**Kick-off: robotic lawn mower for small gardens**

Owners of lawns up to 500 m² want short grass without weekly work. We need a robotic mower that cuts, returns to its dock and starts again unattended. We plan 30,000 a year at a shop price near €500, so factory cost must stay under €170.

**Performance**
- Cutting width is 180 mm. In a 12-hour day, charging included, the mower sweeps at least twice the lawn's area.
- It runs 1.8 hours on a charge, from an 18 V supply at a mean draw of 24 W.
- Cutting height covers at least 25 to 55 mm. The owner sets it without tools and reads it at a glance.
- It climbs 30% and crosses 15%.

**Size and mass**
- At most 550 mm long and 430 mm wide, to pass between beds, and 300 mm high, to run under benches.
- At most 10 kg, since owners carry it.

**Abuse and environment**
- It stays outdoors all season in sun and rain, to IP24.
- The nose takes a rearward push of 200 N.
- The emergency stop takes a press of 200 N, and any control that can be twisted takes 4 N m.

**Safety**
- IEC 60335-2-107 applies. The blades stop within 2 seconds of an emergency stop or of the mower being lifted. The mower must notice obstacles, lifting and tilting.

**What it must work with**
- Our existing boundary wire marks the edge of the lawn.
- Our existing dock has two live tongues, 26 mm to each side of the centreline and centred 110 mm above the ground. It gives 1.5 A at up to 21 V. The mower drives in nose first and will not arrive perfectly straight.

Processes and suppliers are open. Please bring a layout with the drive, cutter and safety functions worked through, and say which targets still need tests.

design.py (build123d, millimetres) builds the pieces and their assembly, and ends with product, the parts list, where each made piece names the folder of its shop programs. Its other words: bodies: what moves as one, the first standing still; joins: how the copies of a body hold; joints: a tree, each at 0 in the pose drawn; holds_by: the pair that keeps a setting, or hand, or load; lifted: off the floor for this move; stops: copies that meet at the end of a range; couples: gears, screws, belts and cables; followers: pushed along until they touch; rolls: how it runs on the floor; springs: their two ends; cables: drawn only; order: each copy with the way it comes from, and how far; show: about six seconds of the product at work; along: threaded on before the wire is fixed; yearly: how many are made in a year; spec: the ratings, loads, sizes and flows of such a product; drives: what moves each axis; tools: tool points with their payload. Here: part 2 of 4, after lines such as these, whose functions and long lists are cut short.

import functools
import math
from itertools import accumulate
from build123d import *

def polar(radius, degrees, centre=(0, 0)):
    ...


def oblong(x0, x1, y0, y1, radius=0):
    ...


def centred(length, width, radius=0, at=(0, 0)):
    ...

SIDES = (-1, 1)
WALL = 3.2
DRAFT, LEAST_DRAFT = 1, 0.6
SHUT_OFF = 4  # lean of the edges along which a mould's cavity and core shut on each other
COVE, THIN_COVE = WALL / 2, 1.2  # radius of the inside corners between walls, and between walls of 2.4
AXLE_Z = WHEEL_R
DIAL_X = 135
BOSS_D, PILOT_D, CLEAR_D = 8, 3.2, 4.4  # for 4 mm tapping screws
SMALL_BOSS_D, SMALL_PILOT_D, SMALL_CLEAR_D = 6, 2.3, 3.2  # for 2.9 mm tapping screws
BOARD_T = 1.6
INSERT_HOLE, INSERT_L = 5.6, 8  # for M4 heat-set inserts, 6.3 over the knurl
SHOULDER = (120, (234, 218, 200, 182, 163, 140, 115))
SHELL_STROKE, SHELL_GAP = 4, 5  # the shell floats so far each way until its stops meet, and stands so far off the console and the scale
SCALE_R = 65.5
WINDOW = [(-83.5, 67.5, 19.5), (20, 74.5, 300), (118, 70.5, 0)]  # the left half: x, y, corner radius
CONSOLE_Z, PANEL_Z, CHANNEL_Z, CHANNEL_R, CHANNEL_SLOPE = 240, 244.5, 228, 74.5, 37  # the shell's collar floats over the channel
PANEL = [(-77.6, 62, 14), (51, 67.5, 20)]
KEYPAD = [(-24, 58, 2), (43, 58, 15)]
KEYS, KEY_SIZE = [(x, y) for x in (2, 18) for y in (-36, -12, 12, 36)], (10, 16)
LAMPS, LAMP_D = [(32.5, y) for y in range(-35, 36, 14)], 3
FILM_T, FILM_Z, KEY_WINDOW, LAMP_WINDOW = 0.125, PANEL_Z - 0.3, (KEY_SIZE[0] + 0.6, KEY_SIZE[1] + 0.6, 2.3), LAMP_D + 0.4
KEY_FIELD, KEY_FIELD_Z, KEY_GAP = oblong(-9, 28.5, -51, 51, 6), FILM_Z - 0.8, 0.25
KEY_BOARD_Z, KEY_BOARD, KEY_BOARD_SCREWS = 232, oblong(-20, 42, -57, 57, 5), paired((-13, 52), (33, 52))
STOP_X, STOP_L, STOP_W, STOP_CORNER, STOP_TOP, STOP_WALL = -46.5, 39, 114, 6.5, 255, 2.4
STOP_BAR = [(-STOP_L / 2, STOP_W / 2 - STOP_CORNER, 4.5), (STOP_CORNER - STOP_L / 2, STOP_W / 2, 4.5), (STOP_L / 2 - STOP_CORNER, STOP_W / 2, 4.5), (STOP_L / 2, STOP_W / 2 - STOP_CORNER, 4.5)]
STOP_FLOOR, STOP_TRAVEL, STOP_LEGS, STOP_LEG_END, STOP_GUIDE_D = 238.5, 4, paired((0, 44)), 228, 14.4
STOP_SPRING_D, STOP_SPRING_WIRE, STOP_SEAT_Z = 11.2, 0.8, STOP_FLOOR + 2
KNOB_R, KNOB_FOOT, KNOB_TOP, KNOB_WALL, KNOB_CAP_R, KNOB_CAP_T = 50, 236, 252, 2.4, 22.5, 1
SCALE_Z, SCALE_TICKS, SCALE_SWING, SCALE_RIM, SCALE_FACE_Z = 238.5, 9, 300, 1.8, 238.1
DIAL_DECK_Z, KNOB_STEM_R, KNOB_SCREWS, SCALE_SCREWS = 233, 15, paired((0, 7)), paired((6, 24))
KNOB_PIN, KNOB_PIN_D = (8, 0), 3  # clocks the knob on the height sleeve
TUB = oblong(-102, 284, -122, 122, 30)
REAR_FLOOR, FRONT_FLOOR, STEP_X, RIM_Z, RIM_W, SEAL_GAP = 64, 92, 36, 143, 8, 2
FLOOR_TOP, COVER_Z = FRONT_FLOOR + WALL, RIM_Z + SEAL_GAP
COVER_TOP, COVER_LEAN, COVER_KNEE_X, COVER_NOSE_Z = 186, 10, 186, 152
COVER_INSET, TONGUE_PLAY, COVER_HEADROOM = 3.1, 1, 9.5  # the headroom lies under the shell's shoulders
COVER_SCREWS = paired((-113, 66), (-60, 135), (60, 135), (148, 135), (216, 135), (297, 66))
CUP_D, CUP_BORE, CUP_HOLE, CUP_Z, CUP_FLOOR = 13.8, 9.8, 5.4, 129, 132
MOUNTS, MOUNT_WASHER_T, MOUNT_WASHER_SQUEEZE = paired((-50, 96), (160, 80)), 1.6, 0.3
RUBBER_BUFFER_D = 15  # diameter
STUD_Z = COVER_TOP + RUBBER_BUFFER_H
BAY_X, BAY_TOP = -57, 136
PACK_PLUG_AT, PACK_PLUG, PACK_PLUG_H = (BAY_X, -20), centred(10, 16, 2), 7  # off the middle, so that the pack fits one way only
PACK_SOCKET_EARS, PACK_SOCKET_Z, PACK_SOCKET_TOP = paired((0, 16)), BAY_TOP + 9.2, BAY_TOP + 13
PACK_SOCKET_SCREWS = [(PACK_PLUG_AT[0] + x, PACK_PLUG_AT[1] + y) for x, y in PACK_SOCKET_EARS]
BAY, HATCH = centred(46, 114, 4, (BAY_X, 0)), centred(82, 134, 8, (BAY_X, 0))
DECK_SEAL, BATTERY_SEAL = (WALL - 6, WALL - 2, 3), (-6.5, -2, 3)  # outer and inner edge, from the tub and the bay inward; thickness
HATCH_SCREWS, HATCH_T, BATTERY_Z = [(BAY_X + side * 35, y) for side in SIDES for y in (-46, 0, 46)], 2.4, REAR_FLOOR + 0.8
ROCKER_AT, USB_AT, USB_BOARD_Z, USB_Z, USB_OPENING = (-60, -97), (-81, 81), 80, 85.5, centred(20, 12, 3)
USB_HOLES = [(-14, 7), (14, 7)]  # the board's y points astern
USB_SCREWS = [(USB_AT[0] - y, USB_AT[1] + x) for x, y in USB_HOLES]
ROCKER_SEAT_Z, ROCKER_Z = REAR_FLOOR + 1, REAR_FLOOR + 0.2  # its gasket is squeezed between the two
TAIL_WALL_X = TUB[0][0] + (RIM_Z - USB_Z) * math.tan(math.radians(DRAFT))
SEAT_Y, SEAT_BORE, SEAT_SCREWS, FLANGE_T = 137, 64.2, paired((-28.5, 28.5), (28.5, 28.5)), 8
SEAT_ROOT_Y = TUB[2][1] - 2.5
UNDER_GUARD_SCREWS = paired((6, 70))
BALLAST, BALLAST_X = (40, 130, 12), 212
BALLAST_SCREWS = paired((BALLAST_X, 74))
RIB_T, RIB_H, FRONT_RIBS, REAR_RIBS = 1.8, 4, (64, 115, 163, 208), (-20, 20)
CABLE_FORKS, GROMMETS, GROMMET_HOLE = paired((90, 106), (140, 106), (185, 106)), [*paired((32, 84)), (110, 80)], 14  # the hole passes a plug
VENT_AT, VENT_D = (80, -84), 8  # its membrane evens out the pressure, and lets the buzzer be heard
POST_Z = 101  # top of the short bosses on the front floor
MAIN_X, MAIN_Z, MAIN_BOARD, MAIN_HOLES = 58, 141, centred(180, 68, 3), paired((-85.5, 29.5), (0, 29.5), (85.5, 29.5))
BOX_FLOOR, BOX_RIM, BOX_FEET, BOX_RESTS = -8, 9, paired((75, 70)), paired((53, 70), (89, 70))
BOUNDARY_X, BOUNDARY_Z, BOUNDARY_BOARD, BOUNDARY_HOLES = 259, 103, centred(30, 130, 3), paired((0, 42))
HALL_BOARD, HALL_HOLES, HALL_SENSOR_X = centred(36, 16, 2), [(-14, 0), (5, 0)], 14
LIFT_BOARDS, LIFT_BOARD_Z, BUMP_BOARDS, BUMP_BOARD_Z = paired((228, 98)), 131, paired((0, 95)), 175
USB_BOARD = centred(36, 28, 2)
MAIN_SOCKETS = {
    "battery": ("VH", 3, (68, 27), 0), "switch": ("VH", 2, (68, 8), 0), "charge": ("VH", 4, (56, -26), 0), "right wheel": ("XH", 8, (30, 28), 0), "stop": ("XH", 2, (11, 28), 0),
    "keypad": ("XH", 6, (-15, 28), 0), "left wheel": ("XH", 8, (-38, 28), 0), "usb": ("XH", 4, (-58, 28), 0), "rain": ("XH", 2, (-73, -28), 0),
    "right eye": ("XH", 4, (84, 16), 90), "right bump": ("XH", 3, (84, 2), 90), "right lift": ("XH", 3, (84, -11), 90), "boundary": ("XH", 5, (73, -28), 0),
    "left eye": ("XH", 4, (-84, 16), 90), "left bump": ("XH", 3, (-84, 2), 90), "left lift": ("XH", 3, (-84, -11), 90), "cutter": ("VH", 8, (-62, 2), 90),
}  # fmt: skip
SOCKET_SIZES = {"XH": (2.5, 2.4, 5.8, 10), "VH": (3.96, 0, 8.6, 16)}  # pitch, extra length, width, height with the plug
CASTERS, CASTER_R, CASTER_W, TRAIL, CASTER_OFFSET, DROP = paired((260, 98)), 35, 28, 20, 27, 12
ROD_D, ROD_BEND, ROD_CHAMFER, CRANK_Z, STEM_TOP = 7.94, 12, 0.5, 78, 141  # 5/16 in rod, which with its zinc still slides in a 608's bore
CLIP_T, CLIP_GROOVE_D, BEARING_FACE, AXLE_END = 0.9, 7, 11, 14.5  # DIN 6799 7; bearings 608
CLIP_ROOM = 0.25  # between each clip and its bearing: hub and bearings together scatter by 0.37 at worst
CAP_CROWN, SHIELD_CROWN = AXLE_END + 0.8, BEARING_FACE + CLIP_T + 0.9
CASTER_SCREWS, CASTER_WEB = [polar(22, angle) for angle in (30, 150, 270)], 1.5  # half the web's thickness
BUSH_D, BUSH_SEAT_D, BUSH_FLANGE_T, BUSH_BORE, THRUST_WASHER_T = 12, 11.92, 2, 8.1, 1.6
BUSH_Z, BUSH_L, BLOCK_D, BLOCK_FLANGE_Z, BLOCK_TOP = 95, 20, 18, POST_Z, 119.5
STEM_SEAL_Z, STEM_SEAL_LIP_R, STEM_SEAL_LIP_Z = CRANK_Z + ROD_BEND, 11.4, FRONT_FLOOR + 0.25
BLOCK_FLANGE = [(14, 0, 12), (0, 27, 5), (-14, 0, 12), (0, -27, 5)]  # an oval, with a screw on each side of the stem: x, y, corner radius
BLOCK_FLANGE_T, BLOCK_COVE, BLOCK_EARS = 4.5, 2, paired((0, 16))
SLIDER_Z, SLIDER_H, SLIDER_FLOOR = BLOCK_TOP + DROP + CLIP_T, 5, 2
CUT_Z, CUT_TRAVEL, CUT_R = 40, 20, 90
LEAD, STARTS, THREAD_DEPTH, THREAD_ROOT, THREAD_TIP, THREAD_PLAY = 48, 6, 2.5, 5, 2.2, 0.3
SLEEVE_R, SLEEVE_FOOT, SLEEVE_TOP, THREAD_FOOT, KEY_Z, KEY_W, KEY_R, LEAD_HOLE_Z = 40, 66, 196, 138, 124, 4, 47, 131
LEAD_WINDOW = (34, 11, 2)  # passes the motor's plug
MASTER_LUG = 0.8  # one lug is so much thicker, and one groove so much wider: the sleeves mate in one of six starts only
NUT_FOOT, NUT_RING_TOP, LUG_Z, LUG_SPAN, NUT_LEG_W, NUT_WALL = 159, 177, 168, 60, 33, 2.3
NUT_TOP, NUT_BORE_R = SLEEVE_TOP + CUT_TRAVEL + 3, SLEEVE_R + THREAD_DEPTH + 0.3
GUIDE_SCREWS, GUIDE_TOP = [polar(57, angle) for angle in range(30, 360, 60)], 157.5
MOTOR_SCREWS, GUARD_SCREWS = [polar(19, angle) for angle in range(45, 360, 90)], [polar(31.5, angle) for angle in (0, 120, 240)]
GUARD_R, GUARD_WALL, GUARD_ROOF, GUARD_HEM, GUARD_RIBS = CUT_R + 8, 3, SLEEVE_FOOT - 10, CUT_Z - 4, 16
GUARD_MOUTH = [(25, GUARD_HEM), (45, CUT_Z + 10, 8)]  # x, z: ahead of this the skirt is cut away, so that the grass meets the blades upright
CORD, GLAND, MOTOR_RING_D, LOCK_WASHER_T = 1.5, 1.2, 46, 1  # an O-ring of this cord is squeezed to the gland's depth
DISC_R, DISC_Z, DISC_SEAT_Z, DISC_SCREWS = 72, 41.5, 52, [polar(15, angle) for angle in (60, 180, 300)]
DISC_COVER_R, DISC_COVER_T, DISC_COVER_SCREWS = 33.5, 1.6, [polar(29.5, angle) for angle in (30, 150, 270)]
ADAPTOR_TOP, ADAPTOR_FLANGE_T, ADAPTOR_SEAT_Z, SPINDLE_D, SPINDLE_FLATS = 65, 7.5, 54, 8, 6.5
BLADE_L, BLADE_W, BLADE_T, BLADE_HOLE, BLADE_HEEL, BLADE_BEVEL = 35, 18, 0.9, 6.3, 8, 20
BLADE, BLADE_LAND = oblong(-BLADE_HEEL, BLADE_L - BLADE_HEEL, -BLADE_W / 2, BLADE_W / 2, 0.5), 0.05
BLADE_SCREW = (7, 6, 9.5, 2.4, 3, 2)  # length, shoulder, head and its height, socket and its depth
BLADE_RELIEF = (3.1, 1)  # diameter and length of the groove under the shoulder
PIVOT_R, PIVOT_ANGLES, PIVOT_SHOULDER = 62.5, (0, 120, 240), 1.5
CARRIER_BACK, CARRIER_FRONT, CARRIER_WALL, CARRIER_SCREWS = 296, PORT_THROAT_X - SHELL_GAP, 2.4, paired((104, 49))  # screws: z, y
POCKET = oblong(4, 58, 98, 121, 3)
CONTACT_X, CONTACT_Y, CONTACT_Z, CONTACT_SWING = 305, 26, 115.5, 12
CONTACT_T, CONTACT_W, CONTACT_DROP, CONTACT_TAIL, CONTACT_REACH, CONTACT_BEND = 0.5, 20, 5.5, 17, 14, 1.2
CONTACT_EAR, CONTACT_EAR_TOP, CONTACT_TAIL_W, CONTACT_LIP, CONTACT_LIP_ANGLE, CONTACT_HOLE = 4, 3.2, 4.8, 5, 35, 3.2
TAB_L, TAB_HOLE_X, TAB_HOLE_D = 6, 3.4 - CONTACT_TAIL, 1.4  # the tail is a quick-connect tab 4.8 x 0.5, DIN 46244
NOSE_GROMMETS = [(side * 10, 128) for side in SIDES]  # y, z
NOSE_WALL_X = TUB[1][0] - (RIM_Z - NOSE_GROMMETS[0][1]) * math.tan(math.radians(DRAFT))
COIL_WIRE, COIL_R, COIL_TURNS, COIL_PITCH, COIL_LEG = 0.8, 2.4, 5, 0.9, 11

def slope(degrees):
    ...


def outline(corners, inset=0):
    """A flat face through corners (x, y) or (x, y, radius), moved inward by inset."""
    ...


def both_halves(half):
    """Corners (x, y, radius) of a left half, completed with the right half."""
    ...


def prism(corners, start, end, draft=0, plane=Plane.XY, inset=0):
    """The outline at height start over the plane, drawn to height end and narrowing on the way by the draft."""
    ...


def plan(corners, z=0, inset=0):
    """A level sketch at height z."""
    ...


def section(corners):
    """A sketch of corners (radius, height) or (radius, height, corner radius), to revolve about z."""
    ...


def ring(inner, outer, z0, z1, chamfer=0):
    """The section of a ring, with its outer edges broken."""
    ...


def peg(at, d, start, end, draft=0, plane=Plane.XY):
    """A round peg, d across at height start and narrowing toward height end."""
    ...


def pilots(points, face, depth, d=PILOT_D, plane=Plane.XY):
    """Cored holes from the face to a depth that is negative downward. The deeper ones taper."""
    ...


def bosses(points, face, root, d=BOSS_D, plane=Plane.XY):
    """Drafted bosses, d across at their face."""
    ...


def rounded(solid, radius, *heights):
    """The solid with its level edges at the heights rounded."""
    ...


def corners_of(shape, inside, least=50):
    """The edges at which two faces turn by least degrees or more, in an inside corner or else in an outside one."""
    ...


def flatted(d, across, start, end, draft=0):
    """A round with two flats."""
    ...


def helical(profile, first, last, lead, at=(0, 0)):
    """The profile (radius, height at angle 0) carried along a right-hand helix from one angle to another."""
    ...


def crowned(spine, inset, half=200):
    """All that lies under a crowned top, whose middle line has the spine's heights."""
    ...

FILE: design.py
def make_scale_plate():
    """The height scale: a long tick each 10 mm, a short one between, in a face sunk between two rims. Its middle keeps the dial's O-ring in."""
    bore, z = KNOB_STEM_R + 0.3, DIAL_DECK_Z
    with BuildPart() as plate:
        revolve(section([(bore, z), (KNOB_R + 3.4, z), (KNOB_R + 3.5, SCALE_Z - 2.6), (SCALE_R - 2, SCALE_Z - 2.6), (SCALE_R - 1.9, z + 1), (SCALE_R, z + 1), (SCALE_R - 0.1, SCALE_Z, 0.8), (KNOB_R + 1, SCALE_Z, 0.5), (KNOB_R + 0.8, KNOB_FOOT), (bore, KNOB_FOOT)]))
        revolve(ring(KNOB_R + 1 + SCALE_RIM, SCALE_R - SCALE_RIM, SCALE_FACE_Z, SCALE_Z), mode=Mode.SUBTRACT)
        add(pilots(SCALE_SCREWS, z, 3, SMALL_CLEAR_D), mode=Mode.SUBTRACT)
        with BuildSketch(Plane.XY.offset(SCALE_FACE_Z)):
            with PolarLocations(58, SCALE_TICKS // 2 + 1, -SCALE_SWING / 2, SCALE_SWING, endpoint=True):
                Rectangle(9, 1.6)
            with PolarLocations(58, SCALE_TICKS // 2, -SCALE_SWING * 3 / 8, SCALE_SWING * 3 / 4, endpoint=True):
                Rectangle(5, 1.2)
        extrude(amount=-0.5, mode=Mode.SUBTRACT)
    return plate.part


def stop_pocket(grow):
    """The stop bar's well, with a gutter that drains it astern."""
    well, gutter = (prism(corners, STOP_FLOOR - grow, 260, -DRAFT, inset=-0.6 - grow) for corners in (both_halves(STOP_BAR), oblong(-45, 0, -3.5, 3.5)))
    return Pos(STOP_X, 0) * rounded(well, 0.5 + grow / 2, STOP_FLOOR - grow).fuse(gutter)


def cover_form(inset):
    """The upper cover without its fittings: a dome over the deck, the console and the dial's tower."""
    side_view = [(-150, 100), (-150, COVER_TOP), (COVER_KNEE_X, COVER_TOP, 20), (284, COVER_NOSE_Z), (284, 100)]
    channel = rounded(peg((DIAL_X, 0), 2 * (CHANNEL_R + inset / 2), CHANNEL_Z - inset, 260, -CHANNEL_SLOPE), COVE + inset, CHANNEL_Z - inset)
    console = prism(both_halves(WINDOW), CONSOLE_Z - inset, COVER_TOP - 8, -DRAFT, inset=SHELL_GAP + inset).cut(channel).solid()
    panel = prism(both_halves(PANEL), CONSOLE_Z - inset, PANEL_Z - inset, 40, inset=inset)
    tower = peg((DIAL_X, 0), 2 * (SCALE_R - 1.5 - inset), DIAL_DECK_Z - inset, COVER_TOP - 14, -DRAFT)
    with BuildPart() as form:
        add(prism(TUB, COVER_Z, COVER_TOP + 2, COVER_LEAN, inset=COVER_INSET + inset))
        add(prism(side_view, -150, 150, plane=Plane.XZ, inset=inset), mode=Mode.INTERSECT)
        add(prism(oblong(DIAL_X, 300, -140, 140), COVER_Z, 260).cut(crowned(SHOULDER, COVER_HEADROOM + inset)), mode=Mode.SUBTRACT)
        fillet([edge for edge in corners_of(form.part, False, 5) if (edge @ 0.5).Z > COVER_Z + 1], COVE + WALL - inset)
        if inset == WALL:
            add([solid.fillet(COVE, [edge for edge in corners_of(solid, False, 30) if (edge @ 0.5).Z > COVER_TOP]) for solid in (console, tower)])
            add(prism(both_halves(PANEL), CONSOLE_Z - inset, CONSOLE_Z - inset - COVE, -DRAFT, inset=inset))
        else:
            add([console, tower])
        if not inset:
            fillet(corners_of(form.part, True, 60), COVE)
        add(rounded(panel, COVE, PANEL_Z - inset) if inset else panel)
        add(stop_pocket(inset), mode=Mode.SUBTRACT)
    return form.part


def shell_stop(at):
    """A collar that the top plate of a shell bushing meets at the end of the shell's stroke, with a slot that drains it."""
    bore, top = RUBBER_BUFFER_D - 0.6 + 2 * SHELL_STROKE, STUD_Z + 1
    inner, outer = bore / 2 - (top - COVER_TOP) * slope(LEAST_DRAFT), bore / 2 + 2.2 + (top - COVER_TOP) * slope(DRAFT)
    foot = [(outer + 2, COVER_TOP), (outer + 2, COVER_TOP - 1), (inner - 2, COVER_TOP - 1), (inner - 2, COVER_TOP)]
    stop = Solid.revolve(section([*foot, (inner, COVER_TOP, THIN_COVE), (bore / 2, top), (bore / 2 + 2.2, top), (outer, COVER_TOP, THIN_COVE)]), 360, Axis.Z)
    return Pos(*at) * stop.cut(prism(oblong(0, 20, -1.5, 1.5), top, COVER_TOP - 2, DRAFT))


def cover_ears(z0, z1):
    """Lugs that carry the cover's screws outside the seal."""
    return [prism(oblong(x - 5.5 - 4 * (x > 284), x + 5.5 + 4 * (x < -102), y - 5.5 - 4 * (y > 122), y + 5.5 + 4 * (y < -122), 3), z0, z1, DRAFT) for x, y in COVER_SCREWS]


def make_upper_cover():
    """Only the console shows, in the shell's window."""
    legs = [(STOP_X + x, y) for x, y in STOP_LEGS]
    scale_screws = [(DIAL_X + x, y) for x, y in SCALE_SCREWS]
    bump_screws = [(x + dx, y + dy) for x, y in BUMP_BOARDS for dx, dy in HALL_HOLES]
    with BuildPart() as cover:
        add(cover_form(0))
        add(prism(TUB, COVER_Z, COVER_Z + WALL, DRAFT, inset=-RIM_W))
        fillet([edge for edge in corners_of(cover.part, True) if (edge @ 0.5).Z < COVER_TOP - 20], THIN_COVE)
        add(cover_ears(COVER_Z, COVER_Z + WALL))
        add(prism(TUB, COVER_Z, COVER_Z - 4, 6, inset=WALL + TONGUE_PLAY))  # tongue that enters the deck
        add([cover_form(WALL), prism(TUB, COVER_Z, COVER_Z - 4, -DRAFT, inset=COVER_INSET + WALL)], mode=Mode.SUBTRACT)
        add([peg(at, BOSS_D + 0.2, COVER_Z, CUP_FLOOR, DRAFT) for at in COVER_SCREWS])
        add(pilots(COVER_SCREWS, CUP_FLOOR, 14), mode=Mode.SUBTRACT)
        # the shell's stops, and holes for its bushings, the sensor leads and the vent
        add([shell_stop(at) for at in MOUNTS])
        add(pilots(MOUNTS, COVER_TOP, -WALL, CLEAR_D) + pilots(GROMMETS, COVER_TOP, -WALL, GROMMET_HOLE) + pilots([VENT_AT], COVER_TOP, -WALL, VENT_D), mode=Mode.SUBTRACT)
        # stop bar guides, whose collars stand clear of the water, and switch hole
        add(bosses(legs, STOP_LEG_END, STOP_FLOOR - 1, STOP_GUIDE_D) + bosses(legs, STOP_SEAT_Z, STOP_FLOOR - 1, STOP_SPRING_D + 1.8))
        add([*(peg(at, BOSS_D + 0.5, STOP_LEG_END, STOP_SEAT_Z, -LEAST_DRAFT) for at in legs), peg((STOP_X, 0), 12.2, STOP_FLOOR, STOP_FLOOR - WALL)], mode=Mode.SUBTRACT)
        # keypad
        add([prism(both_halves(KEYPAD), FILM_Z, PANEL_Z, inset=-0.5), prism(KEY_FIELD, KEY_FIELD_Z, PANEL_Z)], mode=Mode.SUBTRACT)
        add([prism(centred(*KEY_WINDOW, at), PANEL_Z - WALL, PANEL_Z) for at in KEYS] + pilots(LAMPS, PANEL_Z, -WALL, LAMP_WINDOW), mode=Mode.SUBTRACT)
        add(bosses(KEY_BOARD_SCREWS, KEY_BOARD_Z + BOARD_T, PANEL_Z - 1, SMALL_BOSS_D) + bosses(bump_screws, BUMP_BOARD_Z, COVER_TOP - 1, SMALL_BOSS_D))
        add(pilots(KEY_BOARD_SCREWS, KEY_BOARD_Z + BOARD_T, 8.4, SMALL_PILOT_D) + pilots(bump_screws, BUMP_BOARD_Z, 8.5, SMALL_PILOT_D), mode=Mode.SUBTRACT)
        # dial bearing, with the seat of its O-ring, and three pegs that centre the scale
        add([peg(polar(KNOB_R + 5.6, angle, (DIAL_X, 0)), 4, DIAL_DECK_Z, DIAL_DECK_Z + 2, 10) for angle in (0, 120, 240)])
        add(bosses(scale_screws, DIAL_DECK_Z - 10, DIAL_DECK_Z - 1, SMALL_BOSS_D))
        add(pilots(scale_screws, DIAL_DECK_Z, -8, SMALL_PILOT_D), mode=Mode.SUBTRACT)
        with Locations((DIAL_X, 0)):
            add(Solid.revolve(section([(0, NUT_TOP + 3.3), (KNOB_STEM_R + 3.2, NUT_TOP + 3.3), (KNOB_STEM_R + 3.6, DIAL_DECK_Z - 1), (0, DIAL_DECK_Z - 1)]), 360, Axis.Z))
            add(Solid.revolve(section([(0, NUT_TOP), (KNOB_STEM_R + 0.05, NUT_TOP), (KNOB_STEM_R + 0.2, DIAL_DECK_Z - 2.8), (KNOB_STEM_R + 1.35, DIAL_DECK_Z - 2.8), (KNOB_STEM_R + 1.4, DIAL_DECK_Z), (0, DIAL_DECK_Z)]), 360, Axis.Z), mode=Mode.SUBTRACT)
    return cover.part


def deck_form(inset):
    side_view = [(-150, REAR_FLOOR), (STEP_X - 0.6, REAR_FLOOR, 6), (STEP_X, FRONT_FLOOR, 2), (300, FRONT_FLOOR), (300, 200), (-150, 200)]
    with BuildPart() as form:
        add(prism(TUB, RIM_Z, REAR_FLOOR - 1, DRAFT, inset=inset))
        add(prism(side_view, -150, 150, plane=Plane.XZ, inset=inset), mode=Mode.INTERSECT)
        add(rounded(prism(BAY, BAY_TOP + inset, REAR_FLOOR - 1, -DRAFT, inset=-inset), COVE + inset, BAY_TOP + inset), mode=Mode.SUBTRACT)
        if inset:
            fillet([edge for edge in corners_of(form.part, False) if (edge @ 0.5).Z < RIM_Z - 1], COVE)
    return form.part


def seat_plane(side):
    """Looks outward along the rear axle."""
    return Plane((0, 0, AXLE_Z), (-side, 0, 0), (0, side, 0))


def motor_tube(side):
    return peg((0, 0), SEAT_BORE + 5.6, SEAT_Y, SEAT_ROOT_Y, -DRAFT, seat_plane(side))


def motor_bosses(side):
    """Four bosses on the deck's side wall, and the ribs that tie them to the motor's tube."""
    with BuildPart() as seat:
        add(bosses(SEAT_SCREWS, SEAT_Y, SEAT_ROOT_Y))
        with PolarLocations(SEAT_BORE / 2 + 4, 4, 45):
            add(prism(centred(4, 2.2), SEAT_Y, SEAT_ROOT_Y, -DRAFT))
    return seat_plane(side) * seat.part


def motor_bore(side):
    plane = seat_plane(side)
    bore = plane * Solid.revolve(section([(0, 116), (SEAT_BORE / 2 - 0.1, 116), (SEAT_BORE / 2 + 0.09, SEAT_Y - 1.5), (SEAT_BORE / 2 + 0.7, SEAT_Y), (0, SEAT_Y)]), 360, Axis.Z)
    return [bore, *pilots(SEAT_SCREWS, SEAT_Y, -15, plane=plane)]


def nose_holes():
    return [*pilots([(y, z) for z, y in CARRIER_SCREWS], CARRIER_BACK, -12, plane=Plane.YZ), *pilots(NOSE_GROMMETS, NOSE_WALL_X + 0.8, -WALL - 1.6, GROMMET_HOLE, Plane.YZ)]


def usb_plane():
    """Looks into the deck through the service opening in its rear wall."""
    return Plane((TAIL_WALL_X, USB_AT[1], USB_Z), (0, 1, 0), (1, 0, 0))


def usb_opening():
    return prism(USB_OPENING, -1, WALL + 0.3, plane=usb_plane())


def caster_frame(at):
    """A bearing block's place: its flange lies across the deck's corner."""
    return Pos(*at) * Rot(0, 0, -math.copysign(135, at[1]))


def deck_posts():
    """Screw places on the deck's inside: the short posts on the front floor, those of the bearing blocks, and the taller ones of the boards."""
    blocks = [tuple((caster_frame(at) * Pos(*ear)).position)[:2] for at in CASTERS for ear in BLOCK_EARS]
    short = [(DIAL_X + x, y) for x, y in GUIDE_SCREWS] + BOX_FEET
    return short, blocks, [(BOUNDARY_X + x, y) for x, y in BOUNDARY_HOLES], [(x + dx, y + dy) for x, y in LIFT_BOARDS for dx, dy in HALL_HOLES]


def deck_ribs():
    """Ribs across both floors and up the side walls."""
    half = TUB[2][1] - WALL / 2 - (RIM_Z - REAR_FLOOR) * slope(DRAFT)
    floors = [(x, FLOOR_TOP) for x in FRONT_RIBS[1:3]] + [(x, REAR_FLOOR + WALL) for x in REAR_RIBS]
    ribs = [prism(centred(RIB_T, 2 * half, 0, (x, 0)), z + RIB_H, z - 1, -DRAFT) for x, z in floors]
    return ribs + [prism(centred(RIB_T - 0.6, RIB_H + 1, 0, (x, side * (half - RIB_H / 2 + 0.5))), RIM_Z - 8, FLOOR_TOP - 1, -LEAST_DRAFT) for x in FRONT_RIBS for side in SIDES]


def make_deck():
    """The sealed tub that carries everything."""
    short, blocks, boundary, lift = deck_posts()
    rear_top, ballast_top = REAR_FLOOR + WALL, FLOOR_TOP + BALLAST[2]
    with BuildPart() as deck:
        add(deck_form(0))
        add([prism(TUB, RIM_Z, RIM_Z - WALL, DRAFT, inset=-RIM_W), *map(motor_tube, SIDES)])
        fillet(corners_of(deck.part, True), THIN_COVE)
        add(cover_ears(RIM_Z, RIM_Z - WALL))
        # carrying grip under the tail
        add(prism(oblong(-124.5, -106, -58, 58, 4), RIM_Z, RIM_Z - WALL, DRAFT))
        add(prism(oblong(-122.9, -119.4, -54, 54, 1.5), RIM_Z - 1, RIM_Z - 24, DRAFT))
        fillet([edge for edge in corners_of(deck.part, True) if (edge @ 0.5).X < -119 and abs((edge @ 0.5).Y) < 55], THIN_COVE)
        add(deck_form(WALL), mode=Mode.SUBTRACT)
        add(deck_ribs())
        # two lips hold the seal; the cover stops on them and in the cups
        for outside, inside in ((-RIM_W, 2 - RIM_W), (WALL - 2, WALL)):
            extrude(plan(TUB, RIM_Z, outside) - plan(TUB, RIM_Z, inside), SEAL_GAP)
        add([peg(at, CUP_D, COVER_Z, CUP_Z, LEAST_DRAFT) for at in COVER_SCREWS])
        add(pilots(COVER_SCREWS, COVER_Z, CUP_FLOOR - COVER_Z, CUP_BORE) + pilots(COVER_SCREWS, CUP_FLOOR, CUP_Z - CUP_FLOOR, CUP_HOLE), mode=Mode.SUBTRACT)
        # drive motors and charging carrier
        add([*map(motor_bosses, SIDES), *bosses([(y, z) for z, y in CARRIER_SCREWS], CARRIER_BACK, 282, plane=Plane.YZ)])
        add([*motor_bore(-1), *motor_bore(1), *nose_holes()], mode=Mode.SUBTRACT)
        # height unit, casters, boards and ballast on the front floor
        add([peg((DIAL_X, 0), 100, POST_Z, FLOOR_TOP - 1, -DRAFT), *bosses(CASTERS, POST_Z, FLOOR_TOP - 1, BLOCK_D + 7)])
        add([peg((DIAL_X, 0), 94, FLOOR_TOP, POST_Z, -DRAFT), peg((DIAL_X, 0), 2 * SLEEVE_R + 0.6, FRONT_FLOOR, FLOOR_TOP), *(peg(at, BLOCK_D + 0.1, FRONT_FLOOR, POST_Z, -LEAST_DRAFT) for at in CASTERS)], mode=Mode.SUBTRACT)
        add(pilots(CASTERS, POST_Z, -2, BLOCK_D + 2 * GLAND), mode=Mode.SUBTRACT)  # seats of the blocks' O-rings
        add([prism(centred(RIB_T, 16, 0, (x, y)), POST_Z + (x - BOX_FEET[0][0] + 4) * slope(LEAST_DRAFT), FLOOR_TOP - 1, -DRAFT) for x, y in BOX_RESTS])
        add(bosses(short + blocks, POST_Z, FLOOR_TOP - 1) + bosses(short, POST_Z - 13, FRONT_FLOOR + 1) + bosses(blocks, POST_Z - 15, FRONT_FLOOR + 1) + bosses(BALLAST_SCREWS, ballast_top, FLOOR_TOP - 1))
        add(bosses(boundary, BOUNDARY_Z, FLOOR_TOP - 1, SMALL_BOSS_D) + bosses(lift, LIFT_BOARD_Z, FLOOR_TOP - 1, SMALL_BOSS_D))
        add(pilots(short, POST_Z, -10.5) + pilots(blocks, POST_Z, -12.5) + pilots(BALLAST_SCREWS, ballast_top, -12.5) + pilots(boundary, BOUNDARY_Z, -8.5, SMALL_PILOT_D) + pilots(lift, LIFT_BOARD_Z, -24, SMALL_PILOT_D), mode=Mode.SUBTRACT)
        add(prism(centred(BALLAST[0] + 4.6, BALLAST[1] + 4.6, 2, (BALLAST_X, 0)), FLOOR_TOP + 5, FLOOR_TOP - 1, -DRAFT).cut(prism(centred(BALLAST[0] + 0.4, BALLAST[1] + 0.4, 0, (BALLAST_X, 0)), FLOOR_TOP, FLOOR_TOP + 5, -DRAFT)))
        add([prism(centred(7, 1.8, 0.8, (x, y + dy)), FLOOR_TOP + 17, FLOOR_TOP - 1, -DRAFT) for x, y in CABLE_FORKS for dy in (-7, 7)])
        # rear floor: battery hatch, under-guard, main switch and service socket
        add(bosses(HATCH_SCREWS + UNDER_GUARD_SCREWS, REAR_FLOOR + 15, rear_top - 1) + bosses(USB_SCREWS, USB_BOARD_Z, rear_top - 1, SMALL_BOSS_D))
        add(pilots(HATCH_SCREWS + UNDER_GUARD_SCREWS, REAR_FLOOR, 12.5) + pilots(USB_SCREWS, USB_BOARD_Z, -13, SMALL_PILOT_D), mode=Mode.SUBTRACT)
        add([peg(ROCKER_AT, 20, REAR_FLOOR, rear_top), peg(ROCKER_AT, 25, REAR_FLOOR, ROCKER_SEAT_Z)], mode=Mode.SUBTRACT)
        add(bosses(PACK_SOCKET_SCREWS, PACK_SOCKET_Z, BAY_TOP + WALL - 1, SMALL_BOSS_D))
        add([usb_opening(), Pos(*PACK_PLUG_AT) * prism(PACK_PLUG, BAY_TOP, BAY_TOP + WALL, inset=-1), *pilots(PACK_SOCKET_SCREWS, PACK_SOCKET_Z, -7.6, SMALL_PILOT_D)], mode=Mode.SUBTRACT)
    return deck.part


def gasket(corners, outside, inside, thickness):
    with BuildPart() as seal:
        extrude(plan(corners, 0, outside) - plan(corners, 0, inside), thickness)
    return seal.part


def make_deck_seal():
    """A foam frame, squeezed by a third."""
    return gasket(TUB, *DECK_SEAL)


def make_battery_cover():
    """Its rim stops on the deck and sets the seal's squeeze. A foam pad between its ribs presses the battery up."""
    top = REAR_FLOOR - SEAL_GAP
    with BuildPart() as hatch:
        add(prism(HATCH, REAR_FLOOR, top - HATCH_T, DRAFT))
        extrude(plan(HATCH, top, 2), SEAL_GAP, mode=Mode.SUBTRACT)
        extrude(plan(BAY, top, -2) - plan(BAY, top, -0.2), SEAL_GAP)  # the seal is stretched round this lip
        add(bosses(HATCH_SCREWS, REAR_FLOOR, top - 1))
        add([prism(centred(42, RIB_T, 0.8, (BAY_X, y)), BATTERY_Z - 0.5, top - 1, -DRAFT) for y in (-45, -15, 15, 45)])
        add(pilots(HATCH_SCREWS, REAR_FLOOR, -5, CLEAR_D), mode=Mode.SUBTRACT)
    return hatch.part


def make_battery_seal():
    """A foam frame, squeezed by a third."""
    return gasket(BAY, *BATTERY_SEAL)


def make_usb_cap():
    """Pushed into the service opening under the tail."""
    with BuildPart() as cap:
        extrude(plan(USB_OPENING, 0, -2.5), -2)
        add(prism(USB_OPENING, 0, 3, 3, inset=-0.25))
        add(prism(USB_OPENING, 0, 3, -3, inset=2), mode=Mode.SUBTRACT)
    return cap.part


def make_under_guard():
    """Keeps fingers from the blades at the rear. Its lip is a comb that lets the cut grass through."""
    plate = oblong(-14, STEP_X - 3, -112, 112, 10)
    with BuildPart() as guard:
        add(prism(plate, REAR_FLOOR, REAR_FLOOR - 3, DRAFT))
        add(prism(oblong(STEP_X - 7, STEP_X - 3.4, -102, 102, 1.5), REAR_FLOOR - 1, 30, DRAFT))
        for y in (-96, -48, 0, 48, 96):
            sides = [Wire.make_polygon([(x, y - t, z), (STEP_X - 5, y - t, z), (STEP_X - 5, y + t, z), (x, y + t, z)]) for x, t, z in ((-10, 1.2, REAR_FLOOR - 1), (STEP_X - 9, 0.7, 32))]
            loft([Face(wire) for wire in sides], ruled=True)
        for y in (side * (first + 12 * k) for side in SIDES for first in (12, 60) for k in range(3)):
            add(prism(centred(10, 6, 0, (STEP_X - 5, y)), 52, 29, -DRAFT), mode=Mode.SUBTRACT)
        add(pilots(UNDER_GUARD_SCREWS, REAR_FLOOR, -3, CLEAR_D), mode=Mode.SUBTRACT)
    return guard.part


def make_ballast():
    """Keeps the nose down on a slope."""
    with BuildPart() as bar:
        Box(*BALLAST, align=(Align.CENTER, Align.CENTER, Align.MIN))
    return bar.part


def make_ballast_plate():
    strap = centred(30, 162, 8)
    with BuildPart() as plate:
        add(prism(strap, 0, 8, DRAFT))
        add(prism(strap, 3, 8, -DRAFT, inset=2.4), mode=Mode.SUBTRACT)
        add(pilots([(0, y) for _, y in BALLAST_SCREWS], 0, 3, CLEAR_D), mode=Mode.SUBTRACT)
    return plate.part


def make_board_box():
    """Holds the main board upright on two feet. The board's back lies on z = 0."""
    floor, rim, drop = BOX_FLOOR, BOX_RIM, MAIN_Z - POST_Z
    with BuildPart() as box:
        add(prism(MAIN_BOARD, rim, floor - 2.4, DRAFT, inset=-3.2))
        for x, y in BOX_FEET:
            screw, toe = MAIN_X - x, MAIN_X - BOX_RESTS[-1][0] - 2
            foot = [(-y - 8.5, rim), (-y + 8.5, rim), (-y + 8, toe), (-y - 8, screw - 6)]
            taper = [(way * (1.5 + (z - screw - 4) * slope(LEAST_DRAFT)) + 1.5 - drop, z) for way, z in ((-1, rim), (1, rim), (1, screw - 6), (-1, screw - 6))]
            add(prism(foot, drop + 1, drop - 4, plane=Plane.XZ) & prism(taper, -y - 9, -y + 9, plane=Plane.YZ))
            for way in SIDES:
                loft([plan(oblong(-y + way * 6.4 - half, -y + way * 6.4 + half, 2 - drop, reach - drop), z) for half, reach, z in ((1, 20, floor - 1), (0.7, 3.5, toe + 1))], ruled=True)
            add(prism(oblong(-y - CLEAR_D / 2, -y + CLEAR_D / 2, toe - 4, screw + CLEAR_D / 2, 2), drop - 4, drop + 1, plane=Plane.XZ), mode=Mode.SUBTRACT)
        add(rounded(prism(MAIN_BOARD, rim, floor, DRAFT, inset=-0.9), THIN_COVE, floor), mode=Mode.SUBTRACT)
        add(bosses(MAIN_HOLES, 0, floor - 1, SMALL_BOSS_D - 0.6))
        add(pilots(MAIN_HOLES, 0, floor - 0.5, SMALL_PILOT_D), mode=Mode.SUBTRACT)
    return box.part


def board(corners, holes):
    """A bare circuit board."""
    with BuildPart() as bare:
        with BuildSketch():
            add(outline(corners))
            with Locations(*holes):
                Circle(SMALL_CLEAR_D / 2, mode=Mode.SUBTRACT)
        extrude(amount=BOARD_T)
    return bare.part


def socket_place(socket):
    _, _, at, turn = socket
    return Pos(*at, BOARD_T) * Rot(0, 0, turn)


def make_main_board():
    pitch = SOCKET_SIZES["VH"][0]
    with BuildPart() as main:
        add(board(MAIN_BOARD, MAIN_HOLES))
        with Locations(*(socket_place(socket) * Pos((k - (socket[1] - 1) / 2) * pitch, 0) for socket in MAIN_SOCKETS.values() if socket[0] == "VH" for k in range(socket[1]))):
            Hole(0.85)  # pins of the power sockets
    return main.part


def make_key_board():
    return board(KEY_BOARD, KEY_BOARD_SCREWS)


def make_boundary_board():
    return board(BOUNDARY_BOARD, BOUNDARY_HOLES)


def make_hall_board():
    return board(HALL_BOARD, HALL_HOLES)


def make_usb_board():
    return board(USB_BOARD, USB_HOLES)


def axle_corners(hand):
    """The caster rod's corners from the stem's top to the axle's end; hand is the side on which its leg passes the wheel."""
    leg = (-TRAIL, hand * CASTER_OFFSET)
    return [(0, 0, STEM_TOP), (0, 0, CRANK_Z), (*leg, CRANK_Z), (*leg, CASTER_R), (-TRAIL, -hand * AXLE_END, CASTER_R)]


def stem_grooves():
    """Heights of the clips under the bush, under the slider and over it. The middle one stops the caster's drop."""
    return BUSH_Z - THRUST_WASHER_T - CLIP_T, SLIDER_Z - CLIP_T, SLIDER_Z + SLIDER_H


def axle_grooves():
    """Places of the clips beside the wheel's bearings."""
    return -BEARING_FACE - CLIP_ROOM - CLIP_T, BEARING_FACE + CLIP_ROOM


def caster_axle(hand):
    with BuildPart() as rod:
        with BuildLine() as path:
            FilletPolyline(*axle_corners(hand), radius=ROD_BEND)
        with BuildSketch(Plane.XY.offset(STEM_TOP)):
            Circle(ROD_D / 2)
        sweep(path=path.wire())
        chamfer(rod.faces().filter_by(GeomType.PLANE).edges(), ROD_CHAMFER)
        for z in stem_grooves():
            revolve(ring(CLIP_GROOVE_D / 2, ROD_D, z - 0.05, z + CLIP_T + 0.05), mode=Mode.SUBTRACT)
        hub = Plane((-TRAIL, 0, CASTER_R), (1, 0, 0), (0, 1, 0))
        for z in axle_grooves():
            revolve(hub * ring(CLIP_GROOVE_D / 2, ROD_D, z - 0.05, z + CLIP_T + 0.05), Axis(hub.origin, hub.z_dir), mode=Mode.SUBTRACT)
    return rod.part


def make_right_caster_axle():
    return caster_axle(-1)


def make_left_caster_axle():
    return caster_axle(1)


def bearing_block_moulding():
    r, foot = BLOCK_D / 2, BUSH_Z + BUSH_FLANGE_T
    with BuildPart() as block:
        revolve(section([(6.4, foot), (r - 0.6, foot), (r - 0.1, foot + 0.7), (r, BLOCK_FLANGE_Z), (r + 0.2, BLOCK_FLANGE_Z), (r, BLOCK_TOP), (5.45, BLOCK_TOP), (5.75, foot + 0.65)]))
        with BuildSketch(Plane.XY.offset(BLOCK_FLANGE_Z)):
            add(outline(BLOCK_FLANGE))
            Circle(r - 1, mode=Mode.SUBTRACT)
        extrude(amount=BLOCK_FLANGE_T, taper=DRAFT)
        fillet([edge for edge in corners_of(block.part, True) if (edge @ 0.5).Z > BLOCK_FLANGE_Z + 1], BLOCK_COVE)
        add(pilots(BLOCK_EARS, BLOCK_FLANGE_Z, BLOCK_FLANGE_T, CLEAR_D), mode=Mode.SUBTRACT)
    return block.part


def make_bearing_block():
    """The bush's seat is reamed, for a press fit without draft."""
    with BuildPart() as block:
        add(bearing_block_moulding())
        with Locations((0, 0, BLOCK_TOP)):
            Hole(BUSH_SEAT_D / 2)
    return block.part

def make_stem_seal():
    """Rides on a caster's stem under the bush. Its lip bears on the deck's underside and keeps spray from the journal; it lifts off as the caster drops, and so doesn't hold it."""
    z, r, tip, clip = STEM_SEAL_Z, STEM_SEAL_LIP_R, STEM_SEAL_LIP_Z, stem_grooves()[0]
    with BuildPart() as seal:
        revolve(section([(ROD_D / 2 - 0.2, z), (r - 2.4, z), (r, tip - 0.9), (r, tip), (r - 0.9, tip), (r - 3, z + 0.9), (6.2, z + 0.9), (6, clip), (ROD_D / 2 - 0.2, clip)]))
    return seal.part


def make_slider():
    """Carries the lift magnet between two clips on a caster's stem."""
    bore = ROD_D / 2 - 0.03
    with BuildPart() as slider:
        revolve(section([(4.5, 0), (11.6, 0), (11.5, SLIDER_H), (10.3, SLIDER_H), (9.96, SLIDER_H - 0.6), (9.96, SLIDER_FLOOR), (5.85, SLIDER_FLOOR), (5.75, SLIDER_H), (bore, SLIDER_H), (bore, 0.6)]))
    return slider.part


def make_caster_wheel():
    half, seat = CASTER_W / 2, BEARING_FACE - 7
    side = [(10, seat), (10.955, seat), (11.015, BEARING_FACE - 0.7), (11.5, BEARING_FACE - 0.1), (13.5, BEARING_FACE - 0.1), (13.7, CASTER_WEB, 0.6), (CASTER_R - 3.6, CASTER_WEB, 1), (CASTER_R - 4.4, half)]
    with BuildPart() as wheel:
        tread = [(CASTER_R - 1.5, half, 1), (CASTER_R + 0.5, 0, 50), (CASTER_R - 1.5, -half, 1)]
        revolve(section([(9.9, 0), *side, *tread, *((c[0], -c[1], *c[2:]) for c in side[::-1])]))
        for way in SIDES:
            with PolarLocations(0, 6):
                add(prism(oblong(13, CASTER_R - 3, -1, 1), way, way * 8, DRAFT))
        add(pilots(CASTER_SCREWS, -CASTER_WEB, 2 * CASTER_WEB, SMALL_CLEAR_D), mode=Mode.SUBTRACT)
    return wheel.part


def caster_dome(crown):
    """The room under the middle of a caster cover's wall."""
    return Solid.revolve(section([(0, 0), (CASTER_R - 6, 0), (CASTER_R - 6, BEARING_FACE + 2.3), (14.7, crown + 0.8), (0, crown + 0.8)]), 360, Axis.Z)


def caster_cover(bore, crown, screws, boss_d):
    """Closes one side of a caster wheel. Its ring holds the bearing's outer ring in, and its bosses stand on the wheel's web."""
    face, r = BEARING_FACE, CASTER_R - 4.8
    with BuildPart() as cover:
        revolve(section([(bore, crown), (9.5, crown), (9.6, face), (10.9, face), (11, crown), (14.6, crown), (r, face + 1.3), (r, face + 2.9), (14.7, crown + 1.6), (bore, crown + 1.6)]))
        add([boss & caster_dome(crown) for boss in bosses(screws, CASTER_WEB, crown + 2, boss_d)])
    return cover.part


def make_caster_cap():
    """Its screws sit in wells, and draw both covers against the wheel."""
    with BuildPart() as cap:
        add(caster_cover(0, CAP_CROWN, CASTER_SCREWS, 9))
        add([peg(at, 6, CASTER_WEB + 2, CAP_CROWN + 2, -DRAFT) for at in CASTER_SCREWS] + pilots(CASTER_SCREWS, CASTER_WEB, 2, SMALL_CLEAR_D), mode=Mode.SUBTRACT)
    return cap.part


def make_caster_shield():
    screws = [(x, -y) for x, y in CASTER_SCREWS]
    with BuildPart() as shield:
        add(caster_cover(7.4, SHIELD_CROWN, screws, SMALL_BOSS_D))
        add(pilots(screws, CASTER_WEB, 10.3, SMALL_PILOT_D), mode=Mode.SUBTRACT)
    return shield.part


def thread_ribs():
    """Six starts, broken off at both parting lines so that the mould can open."""
    pitch = LEAD / STARTS
    ribs = []
    for first in (0, 180):
        for k in range(-STARTS, 2 * STARTS + 3):
            z = LUG_Z + pitch / 2 + (k - STARTS) * pitch
            if THREAD_FOOT - LEAD / 2 + 6 < z + LEAD * first / 360 < SLEEVE_TOP - 3:
                under = z + (0 if k % STARTS else MASTER_LUG)
                rib = [(SLEEVE_R - 0.5, under - THREAD_ROOT / 2 - 0.28), (SLEEVE_R + THREAD_DEPTH, under - THREAD_TIP / 2), (SLEEVE_R + THREAD_DEPTH, z + THREAD_TIP / 2), (SLEEVE_R - 0.5, z + THREAD_ROOT / 2 + 0.28)]
                ribs.append(helical(rib, first + 12, first + 168, LEAD))
    bounds = prism(oblong(2 - SLEEVE_R, SLEEVE_R - 2, THREAD_FOOT, SLEEVE_TOP - 0.5), 0, 60, DRAFT, Plane.XZ)
    return [piece for rib in ribs for half in (bounds, bounds.mirror(Plane.XZ)) if (piece := rib & half)]


def sleeve_bore():
    """With the groove of the O-ring that seals the motor's face, outside its screws."""
    groove = Solid.revolve(ring(MOTOR_RING_D / 2, MOTOR_RING_D / 2 + 2.1, SLEEVE_FOOT + WALL - GLAND, SLEEVE_FOOT + WALL), 360, Axis.Z)
    cup = rounded(peg((0, 0), 2 * (SLEEVE_R - 2.4), SLEEVE_TOP, SLEEVE_FOOT + WALL, LEAST_DRAFT), COVE, SLEEVE_FOOT + WALL)
    return cup.fuse(groove).cut(*bosses(GUARD_SCREWS, SLEEVE_FOOT + 13, SLEEVE_FOOT), *(Rot(0, 0, a) * prism(oblong(33, 40, -1.5, 1.5), SLEEVE_FOOT + 12, SLEEVE_FOOT, -DRAFT) for a in (0, 120, 240)))


def sleeve_floor_holes():
    return [peg((0, 0), 22.1, SLEEVE_FOOT, SLEEVE_FOOT + WALL), *pilots(MOTOR_SCREWS, SLEEVE_FOOT, WALL, CLEAR_D), *pilots(GUARD_SCREWS, SLEEVE_FOOT, 10.5)]


def make_motor_sleeve():
    """The inner threaded sleeve: a keyed cup that carries the cutter motor."""
    with BuildPart() as sleeve:
        revolve(section([(0, SLEEVE_FOOT), (SLEEVE_R - 0.8, SLEEVE_FOOT), (SLEEVE_R, SLEEVE_FOOT + 1.5), (SLEEVE_R, THREAD_FOOT - 2), (SLEEVE_R - 0.1, SLEEVE_TOP), (0, SLEEVE_TOP)]))
        add(thread_ribs())
        extrude(plan(centred(2 * KEY_R, KEY_W, 0.8), KEY_Z), 10)
        add([sleeve_bore(), *sleeve_floor_holes()], mode=Mode.SUBTRACT)
        add(prism(centred(*LEAD_WINDOW, (0, LEAD_HOLE_Z)), 10 - SLEEVE_R, -SLEEVE_R - 1, -DRAFT, Plane.XZ), mode=Mode.SUBTRACT)
    return sleeve.part


def nut_windows(foot):
    """From height foot up, the room outside a cone and between three tapering legs, which stand between the lugs."""
    legs = [Rot(0, 0, angle) * prism(oblong(0, 70, -NUT_LEG_W / 2, NUT_LEG_W / 2), NUT_FOOT, NUT_TOP, SHUT_OFF) for angle in (60, 180, 300)]
    return peg((0, 0), 120, foot, NUT_TOP).cut(peg((0, 0), 2 * SLEEVE_R, NUT_FOOT, NUT_TOP, SHUT_OFF), *legs)


def lug_profile(thicker):
    """A lug's section: it fills the gap between two of the motor sleeve's ribs, less the play."""
    flank, root = (THREAD_ROOT - THREAD_TIP) / 2 / THREAD_DEPTH, (LEAD / STARTS - THREAD_ROOT - THREAD_PLAY) / 2
    return [(r, LUG_Z + way * (root + (r - SLEEVE_R) * flank) + max(way, 0) * thicker) for r, way in ((SLEEVE_R + 0.3, -1), (NUT_BORE_R + 1, -1), (NUT_BORE_R + 1, 1), (SLEEVE_R + 0.3, 1))]


def nut_bore(inset=0):
    return peg((0, 0), 2 * (NUT_BORE_R + 0.7 + inset), NUT_FOOT, NUT_TOP - 3 + inset, LEAST_DRAFT)


def make_height_sleeve():
    """The outer threaded sleeve, turned by the dial."""
    with BuildPart() as sleeve:
        add(peg((0, 0), 2 * (NUT_BORE_R + 0.7 + NUT_WALL), NUT_FOOT, NUT_TOP, LEAST_DRAFT))
        add(nut_bore(), mode=Mode.SUBTRACT)
        add(nut_windows(NUT_RING_TOP), mode=Mode.SUBTRACT)
        add([Rot(0, 0, angle) * helical(lug_profile(0 if angle else MASTER_LUG), -LUG_SPAN / 2, LUG_SPAN / 2, LEAD) for angle in (0, 120, 240)])
        revolve(section([(KNOB_STEM_R - 0.1, NUT_TOP), (KNOB_STEM_R + 3, NUT_TOP), (KNOB_STEM_R + 2.9, NUT_TOP + 3), (KNOB_STEM_R + 0.3, NUT_TOP + 3)]))  # centres the knob's stem
        add([peg(KNOB_PIN, KNOB_PIN_D, NUT_TOP, NUT_TOP + 2.8, 6), *bosses(KNOB_SCREWS, NUT_TOP - 13, NUT_TOP - 1)])
        add(pilots(KNOB_SCREWS, NUT_TOP, -10.5), mode=Mode.SUBTRACT)
    return sleeve.part


def make_sleeve_guide():
    """Clamps the sleeve seal, and its two channels keep the motor sleeve from turning."""
    rest = KEY_Z - CUT_TRAVEL
    with BuildPart() as guide:
        with BuildSketch(Plane.XY.offset(POST_Z)):
            Circle(52)
            for at in GUIDE_SCREWS:
                SlotCenterPoint(Vector(at) / 2, at, 11)
            Circle(SLEEVE_R + 0.3, mode=Mode.SUBTRACT)
            with Locations(*GUIDE_SCREWS):
                Circle(CLEAR_D / 2, mode=Mode.SUBTRACT)
        extrude(amount=3)
        # a rib all round keeps the flange flat on the seal, and rises into wings that brace the channels
        wall = Solid.revolve(section([(KEY_R + 0.5, POST_Z + 2), (KEY_R + 2.9, POST_Z + 2), (KEY_R + 2.6, POST_Z + 18), (KEY_R + 0.8, POST_Z + 18)]), 360, Axis.Z)
        add(wall & prism(both_halves([(POST_Z, 60), (POST_Z + 6, 60), (POST_Z + 6, 38), (POST_Z + 18, 8)]), -60, 60, plane=Plane((0, 0, 0), (0, 0, 1), (1, 0, 0))))
        with PolarLocations(0, 2):
            add(prism(oblong(SLEEVE_R + THREAD_DEPTH + 0.4, KEY_R + 3.2, -5.2, 5.2, 1.5), POST_Z + 2, GUIDE_TOP, LEAST_DRAFT))
            add(prism(oblong(SLEEVE_R, KEY_R + 0.3, -KEY_W / 2 - 0.15, KEY_W / 2 + 0.15), rest, GUIDE_TOP, -LEAST_DRAFT), mode=Mode.SUBTRACT)
    return guide.part


def make_sleeve_seal():
    """A wiper whose lip bears on the motor sleeve."""
    height = POST_Z - FLOOR_TOP + 1
    with BuildPart() as seal:
        revolve(section([(43.6, 0), (46.4, 0), (46.4, height), (42.6, height), (SLEEVE_R - 0.6, 1.6), (SLEEVE_R - 0.6, 0.8), (SLEEVE_R + 0.7, 0.8), (43.4, 3.8)]))
    return seal.part


def guard_mouth():
    (x, hem), (_, top, _) = GUARD_MOUTH
    return prism([(x, hem - 10), *GUARD_MOUTH, (2 * GUARD_R, top), (2 * GUARD_R, hem - 10)], -2 * GUARD_R, 2 * GUARD_R, plane=Plane.XZ)


def make_blade_guard():
    """A ribbed dish whose skirt reaches below the blades and their screws at the sides and the rear, and is open ahead, behind the shell's comb."""
    roof, r, wall = GUARD_ROOF, GUARD_R, GUARD_WALL
    with BuildPart() as guard:
        outside = [(25, SLEEVE_FOOT), (SLEEVE_R + 1, SLEEVE_FOOT, 3), (SLEEVE_R + 9, roof + 2.8, 3), (r - 1, roof + 1.3, 6), (r, GUARD_HEM)]
        revolve(section([*outside, (r - wall, GUARD_HEM), (r - wall - 0.9, roof - 1.7, 3.5), (SLEEVE_R + 7.4, roof - 0.2, 5), (SLEEVE_R - 0.6, SLEEVE_FOOT - 3, 1), (25, SLEEVE_FOOT - 3)]))
        rib = [(SLEEVE_R + 1, SLEEVE_FOOT - 0.6), (r - 5, roof + 6), (r - 2, roof - 3.5), (r - 5, roof - 0.5), (SLEEVE_R + 8.5, roof + 1.2), (SLEEVE_R + 1, SLEEVE_FOOT - 2.5)]
        with PolarLocations(0, GUARD_RIBS, 180 / GUARD_RIBS):
            add(prism(rib, -2, 2, plane=Plane.XZ) & prism(oblong(0, 2 * r, -1.1, 1.1), roof - 4, SLEEVE_FOOT, DRAFT))
        add([guard_mouth(), *pilots(GUARD_SCREWS, SLEEVE_FOOT, -3, CLEAR_D)], mode=Mode.SUBTRACT)
    return guard.part


def adaptor_casting():
    flange = DISC_SEAT_Z + ADAPTOR_FLANGE_T
    with BuildPart() as casting:
        revolve(section([(0, ADAPTOR_SEAT_Z), (7.2, ADAPTOR_SEAT_Z), (7.4, DISC_SEAT_Z - 3), (9.5, DISC_SEAT_Z - 3), (9.9, DISC_SEAT_Z - 2.4), (10, DISC_SEAT_Z), (21, DISC_SEAT_Z), (20.8, flange, 0.8), (8, flange, 1), (7.8, ADAPTOR_TOP), (0, ADAPTOR_TOP)]))
        add([flatted(SPINDLE_D + 0.04, SPINDLE_FLATS + 0.04, ADAPTOR_SEAT_Z, ADAPTOR_TOP, -LEAST_DRAFT), peg((0, 0), SPINDLE_D + 1, ADAPTOR_TOP, ADAPTOR_TOP - 1.2, 45)], mode=Mode.SUBTRACT)
    return casting.part


def make_adaptor():
    with BuildPart() as adaptor:
        add(adaptor_casting())
        with Locations(*((x, y, DISC_SEAT_Z + ADAPTOR_FLANGE_T) for x, y in DISC_SCREWS)):
            Hole(2, ADAPTOR_FLANGE_T)  # M4
    return adaptor.part


def make_blade_disc():
    pivots, recess = [polar(PIVOT_R, angle) for angle in PIVOT_ANGLES], DISC_Z + DISC_COVER_T
    with BuildPart() as disc:
        below = [(10.1, DISC_SEAT_Z - 3.5), (21.6, DISC_SEAT_Z - 3.5, 1), (22, recess), (DISC_COVER_R + 0.3, recess), (DISC_COVER_R + 0.4, DISC_Z), (DISC_R, DISC_Z)]
        above = [(DISC_R - 0.2, DISC_Z + 7), (DISC_R - 2.6, DISC_Z + 7), (DISC_R - 2.8, DISC_Z + 3.2, 1), (DISC_COVER_R + 3, DISC_Z + 3.2), (DISC_COVER_R + 1.5, recess + 2.8), (25, recess + 2.8, 0.8), (24.8, DISC_SEAT_Z, 2), (10.1, DISC_SEAT_Z)]
        revolve(section([*below, *above]))
        add(bosses(pivots, DISC_Z + INSERT_L, DISC_Z + 1, 2 * INSERT_HOLE) + bosses(DISC_COVER_SCREWS, recess + 8.5, recess + 1, SMALL_BOSS_D))
        with PolarLocations(0, 6):
            add(prism(oblong(23.5, DISC_R - 1.5, -0.9, 0.9), DISC_Z + 6.5, DISC_Z + 3, -DRAFT))
        add([peg(at, INSERT_HOLE, DISC_Z, DISC_Z + INSERT_L) for at in pivots] + [peg(at, SMALL_PILOT_D + 0.1, recess, recess + 8.5) for at in DISC_COVER_SCREWS] + pilots(DISC_SCREWS, DISC_SEAT_Z, -3.5, CLEAR_D), mode=Mode.SUBTRACT)
    return disc.part


def make_disc_cover():
    """Its lip centres it in the disc, and three screws hold it."""
    r, t = DISC_COVER_R, DISC_COVER_T
    with BuildPart() as cover:
        revolve(section([(0, 0), (r, 0), (r, t), (21.8, t), (21.7, 4), (21.2, 4.6), (20.5, 4.6), (20.4, t), (0, t)]))
        add(pilots(DISC_COVER_SCREWS, 0, t, SMALL_CLEAR_D), mode=Mode.SUBTRACT)
    return cover.part


def make_blade():
    """Pivots at the origin and cuts with both long edges."""
    run = (BLADE_T - BLADE_LAND) / slope(BLADE_BEVEL)
    with BuildPart() as blade:
        with BuildSketch():
            add(outline(BLADE))
            Circle(BLADE_HOLE / 2, mode=Mode.SUBTRACT)
        extrude(amount=BLADE_T)
        for side in SIDES:
            extrude(Plane.YZ * outline([(side * BLADE_W / 2, BLADE_LAND), (side * BLADE_W / 2, BLADE_T), (side * (BLADE_W / 2 - run), BLADE_T)]), BLADE_L, both=True, mode=Mode.SUBTRACT)
    return blade.part


def make_blade_screw():
    """M4, set with medium-strength threadlocker. Its shoulder seats on the disc's insert and leaves the blade free."""
    length, shoulder_d, head_d, head_h, socket, socket_depth = BLADE_SCREW
    top = PIVOT_SHOULDER + head_h
    with BuildPart() as screw:
        shank = [(0, -length), (1.5, -length), (2, 0.5 - length), (2, -BLADE_RELIEF[1]), (BLADE_RELIEF[0] / 2, -BLADE_RELIEF[1]), (BLADE_RELIEF[0] / 2, 0)]
        revolve(section([*shank, (shoulder_d / 2, 0), (shoulder_d / 2, PIVOT_SHOULDER), (head_d / 2, PIVOT_SHOULDER), (head_d / 2, top, 1), (0, top)]))
        with BuildSketch(Plane.XY.offset(top)):
            RegularPolygon(socket / 2, 6, major_radius=False)
        extrude(amount=-socket_depth, mode=Mode.SUBTRACT)
    return screw.part


def contact_pin_hole(side, reach=62):
    return peg((CONTACT_X, CONTACT_Z), 2.94, -side * 10, -side * reach, plane=Plane.XZ)


def carrier_pocket(side):
    """The room for one of the dock's tongues, less the two ribs between which its contact hangs."""
    pocket = prism([(side * y, z, r) for y, z, r in POCKET], CARRIER_FRONT, CARRIER_BACK + CARRIER_WALL, DRAFT, Plane.YZ)
    pocket = pocket.fillet(THIN_COVE, pocket.faces().sort_by(Axis.X)[0].edges())
    ribs = [prism(centred(2, 13, 0, (side * CONTACT_Y + way * (CONTACT_W / 2 + 1.4), CONTACT_Z + 1)), CONTACT_X + 5, CARRIER_BACK, -DRAFT, Plane.YZ) for way in SIDES]
    return pocket.cut(*ribs)


def carrier_back_holes():
    """Screw holes, and a window for each contact's tail, whose edges stop its swing."""
    plate = CONTACT_Z - CONTACT_DROP
    low = plate - (CONTACT_X - CARRIER_BACK) * slope(CONTACT_SWING) + CONTACT_DROP * (1 - 1 / math.cos(math.radians(CONTACT_SWING)))
    tails = [prism(oblong(side * CONTACT_Y - 4, side * CONTACT_Y + 4, low, plate + CONTACT_T), CARRIER_BACK, CARRIER_BACK + CARRIER_WALL, plane=Plane.YZ) for side in SIDES]
    return tails + pilots([(y, z) for z, y in CARRIER_SCREWS], CARRIER_BACK, CARRIER_WALL, CLEAR_D, Plane.YZ)


def make_contact_carrier():
    """Yellow. Its pockets lie behind the nose ports."""
    (_, low, _), (wide, high, radius) = POCKET[0], POCKET[2]
    with BuildPart() as carrier:
        add(prism(oblong(-wide, wide, low, high, radius), CARRIER_FRONT, CARRIER_BACK, DRAFT, Plane.YZ, -CARRIER_WALL))
        fillet(carrier.faces().sort_by(Axis.X)[0].edges(), THIN_COVE + CARRIER_WALL)
        add([*map(carrier_pocket, SIDES), *carrier_back_holes(), *map(contact_pin_hole, SIDES)], mode=Mode.SUBTRACT)
        add(prism(oblong(-1.9, 1.9, low - 4, high + 4), CARRIER_BACK, CARRIER_FRONT - CARRIER_WALL, DRAFT, Plane.YZ), mode=Mode.SUBTRACT)
    return carrier.part


def make_contact():
    """A charging contact about its pivot: a plate with two ears, a tab for the lead and a lip that the dock's tongue lifts."""
    under, top, outer = -CONTACT_DROP, CONTACT_T - CONTACT_DROP, CONTACT_BEND + CONTACT_T
    half, flat = CONTACT_W / 2, CONTACT_W / 2 - outer
    with BuildPart() as contact:
        extrude(plan(both_halves([(-CONTACT_TAIL, CONTACT_TAIL_W / 2), (-CONTACT_EAR, CONTACT_TAIL_W / 2), (-CONTACT_EAR, flat), (CONTACT_REACH, flat)]), under), CONTACT_T)
        for side in SIDES:
            ear = [(flat, under), (half, under, outer - 0.001), (half, CONTACT_EAR_TOP), (half - CONTACT_T, CONTACT_EAR_TOP), (half - CONTACT_T, top, CONTACT_BEND - 0.001), (flat, top)]
            extrude(Plane.YZ * outline([(side * c[0], *c[1:]) for c in ear]), CONTACT_EAR, both=True)
        knee = Plane((CONTACT_REACH, 0, top + CONTACT_BEND), (0, 1, 0), (1, 0, 0))
        strip = knee * outline(oblong(-flat, flat, -outer, -CONTACT_BEND))
        axis = Axis(knee.origin, (0, -1, 0))
        revolve(strip, axis, CONTACT_LIP_ANGLE)
        extrude(strip.rotate(axis, CONTACT_LIP_ANGLE), CONTACT_LIP)
        add([peg((0, 0), CONTACT_HOLE, -half - 1, half + 1, plane=Plane.XZ), peg((TAB_HOLE_X, 0), TAB_HOLE_D, under, top)], mode=Mode.SUBTRACT)
    return contact.part


def coil_legs():
    """Each leg's root on the coil and its tip: one on the contact, one on the pocket's ceiling."""
    legs = []
    for way, tip_z in ((-1, CONTACT_T - CONTACT_DROP + COIL_WIRE / 2), (1, POCKET[2][1] - 0.2 - CONTACT_Z - COIL_WIRE / 2)):
        lean = math.asin(abs(tip_z) / math.hypot(COIL_LEG, COIL_R)) - math.atan2(COIL_R, COIL_LEG)
        root = Vector(-COIL_R * math.sin(lean), way * COIL_TURNS * COIL_PITCH / 2, way * COIL_R * math.cos(lean))
        legs.append((root, root + Vector(math.cos(lean), 0, way * math.sin(lean)) * COIL_LEG))
    return legs
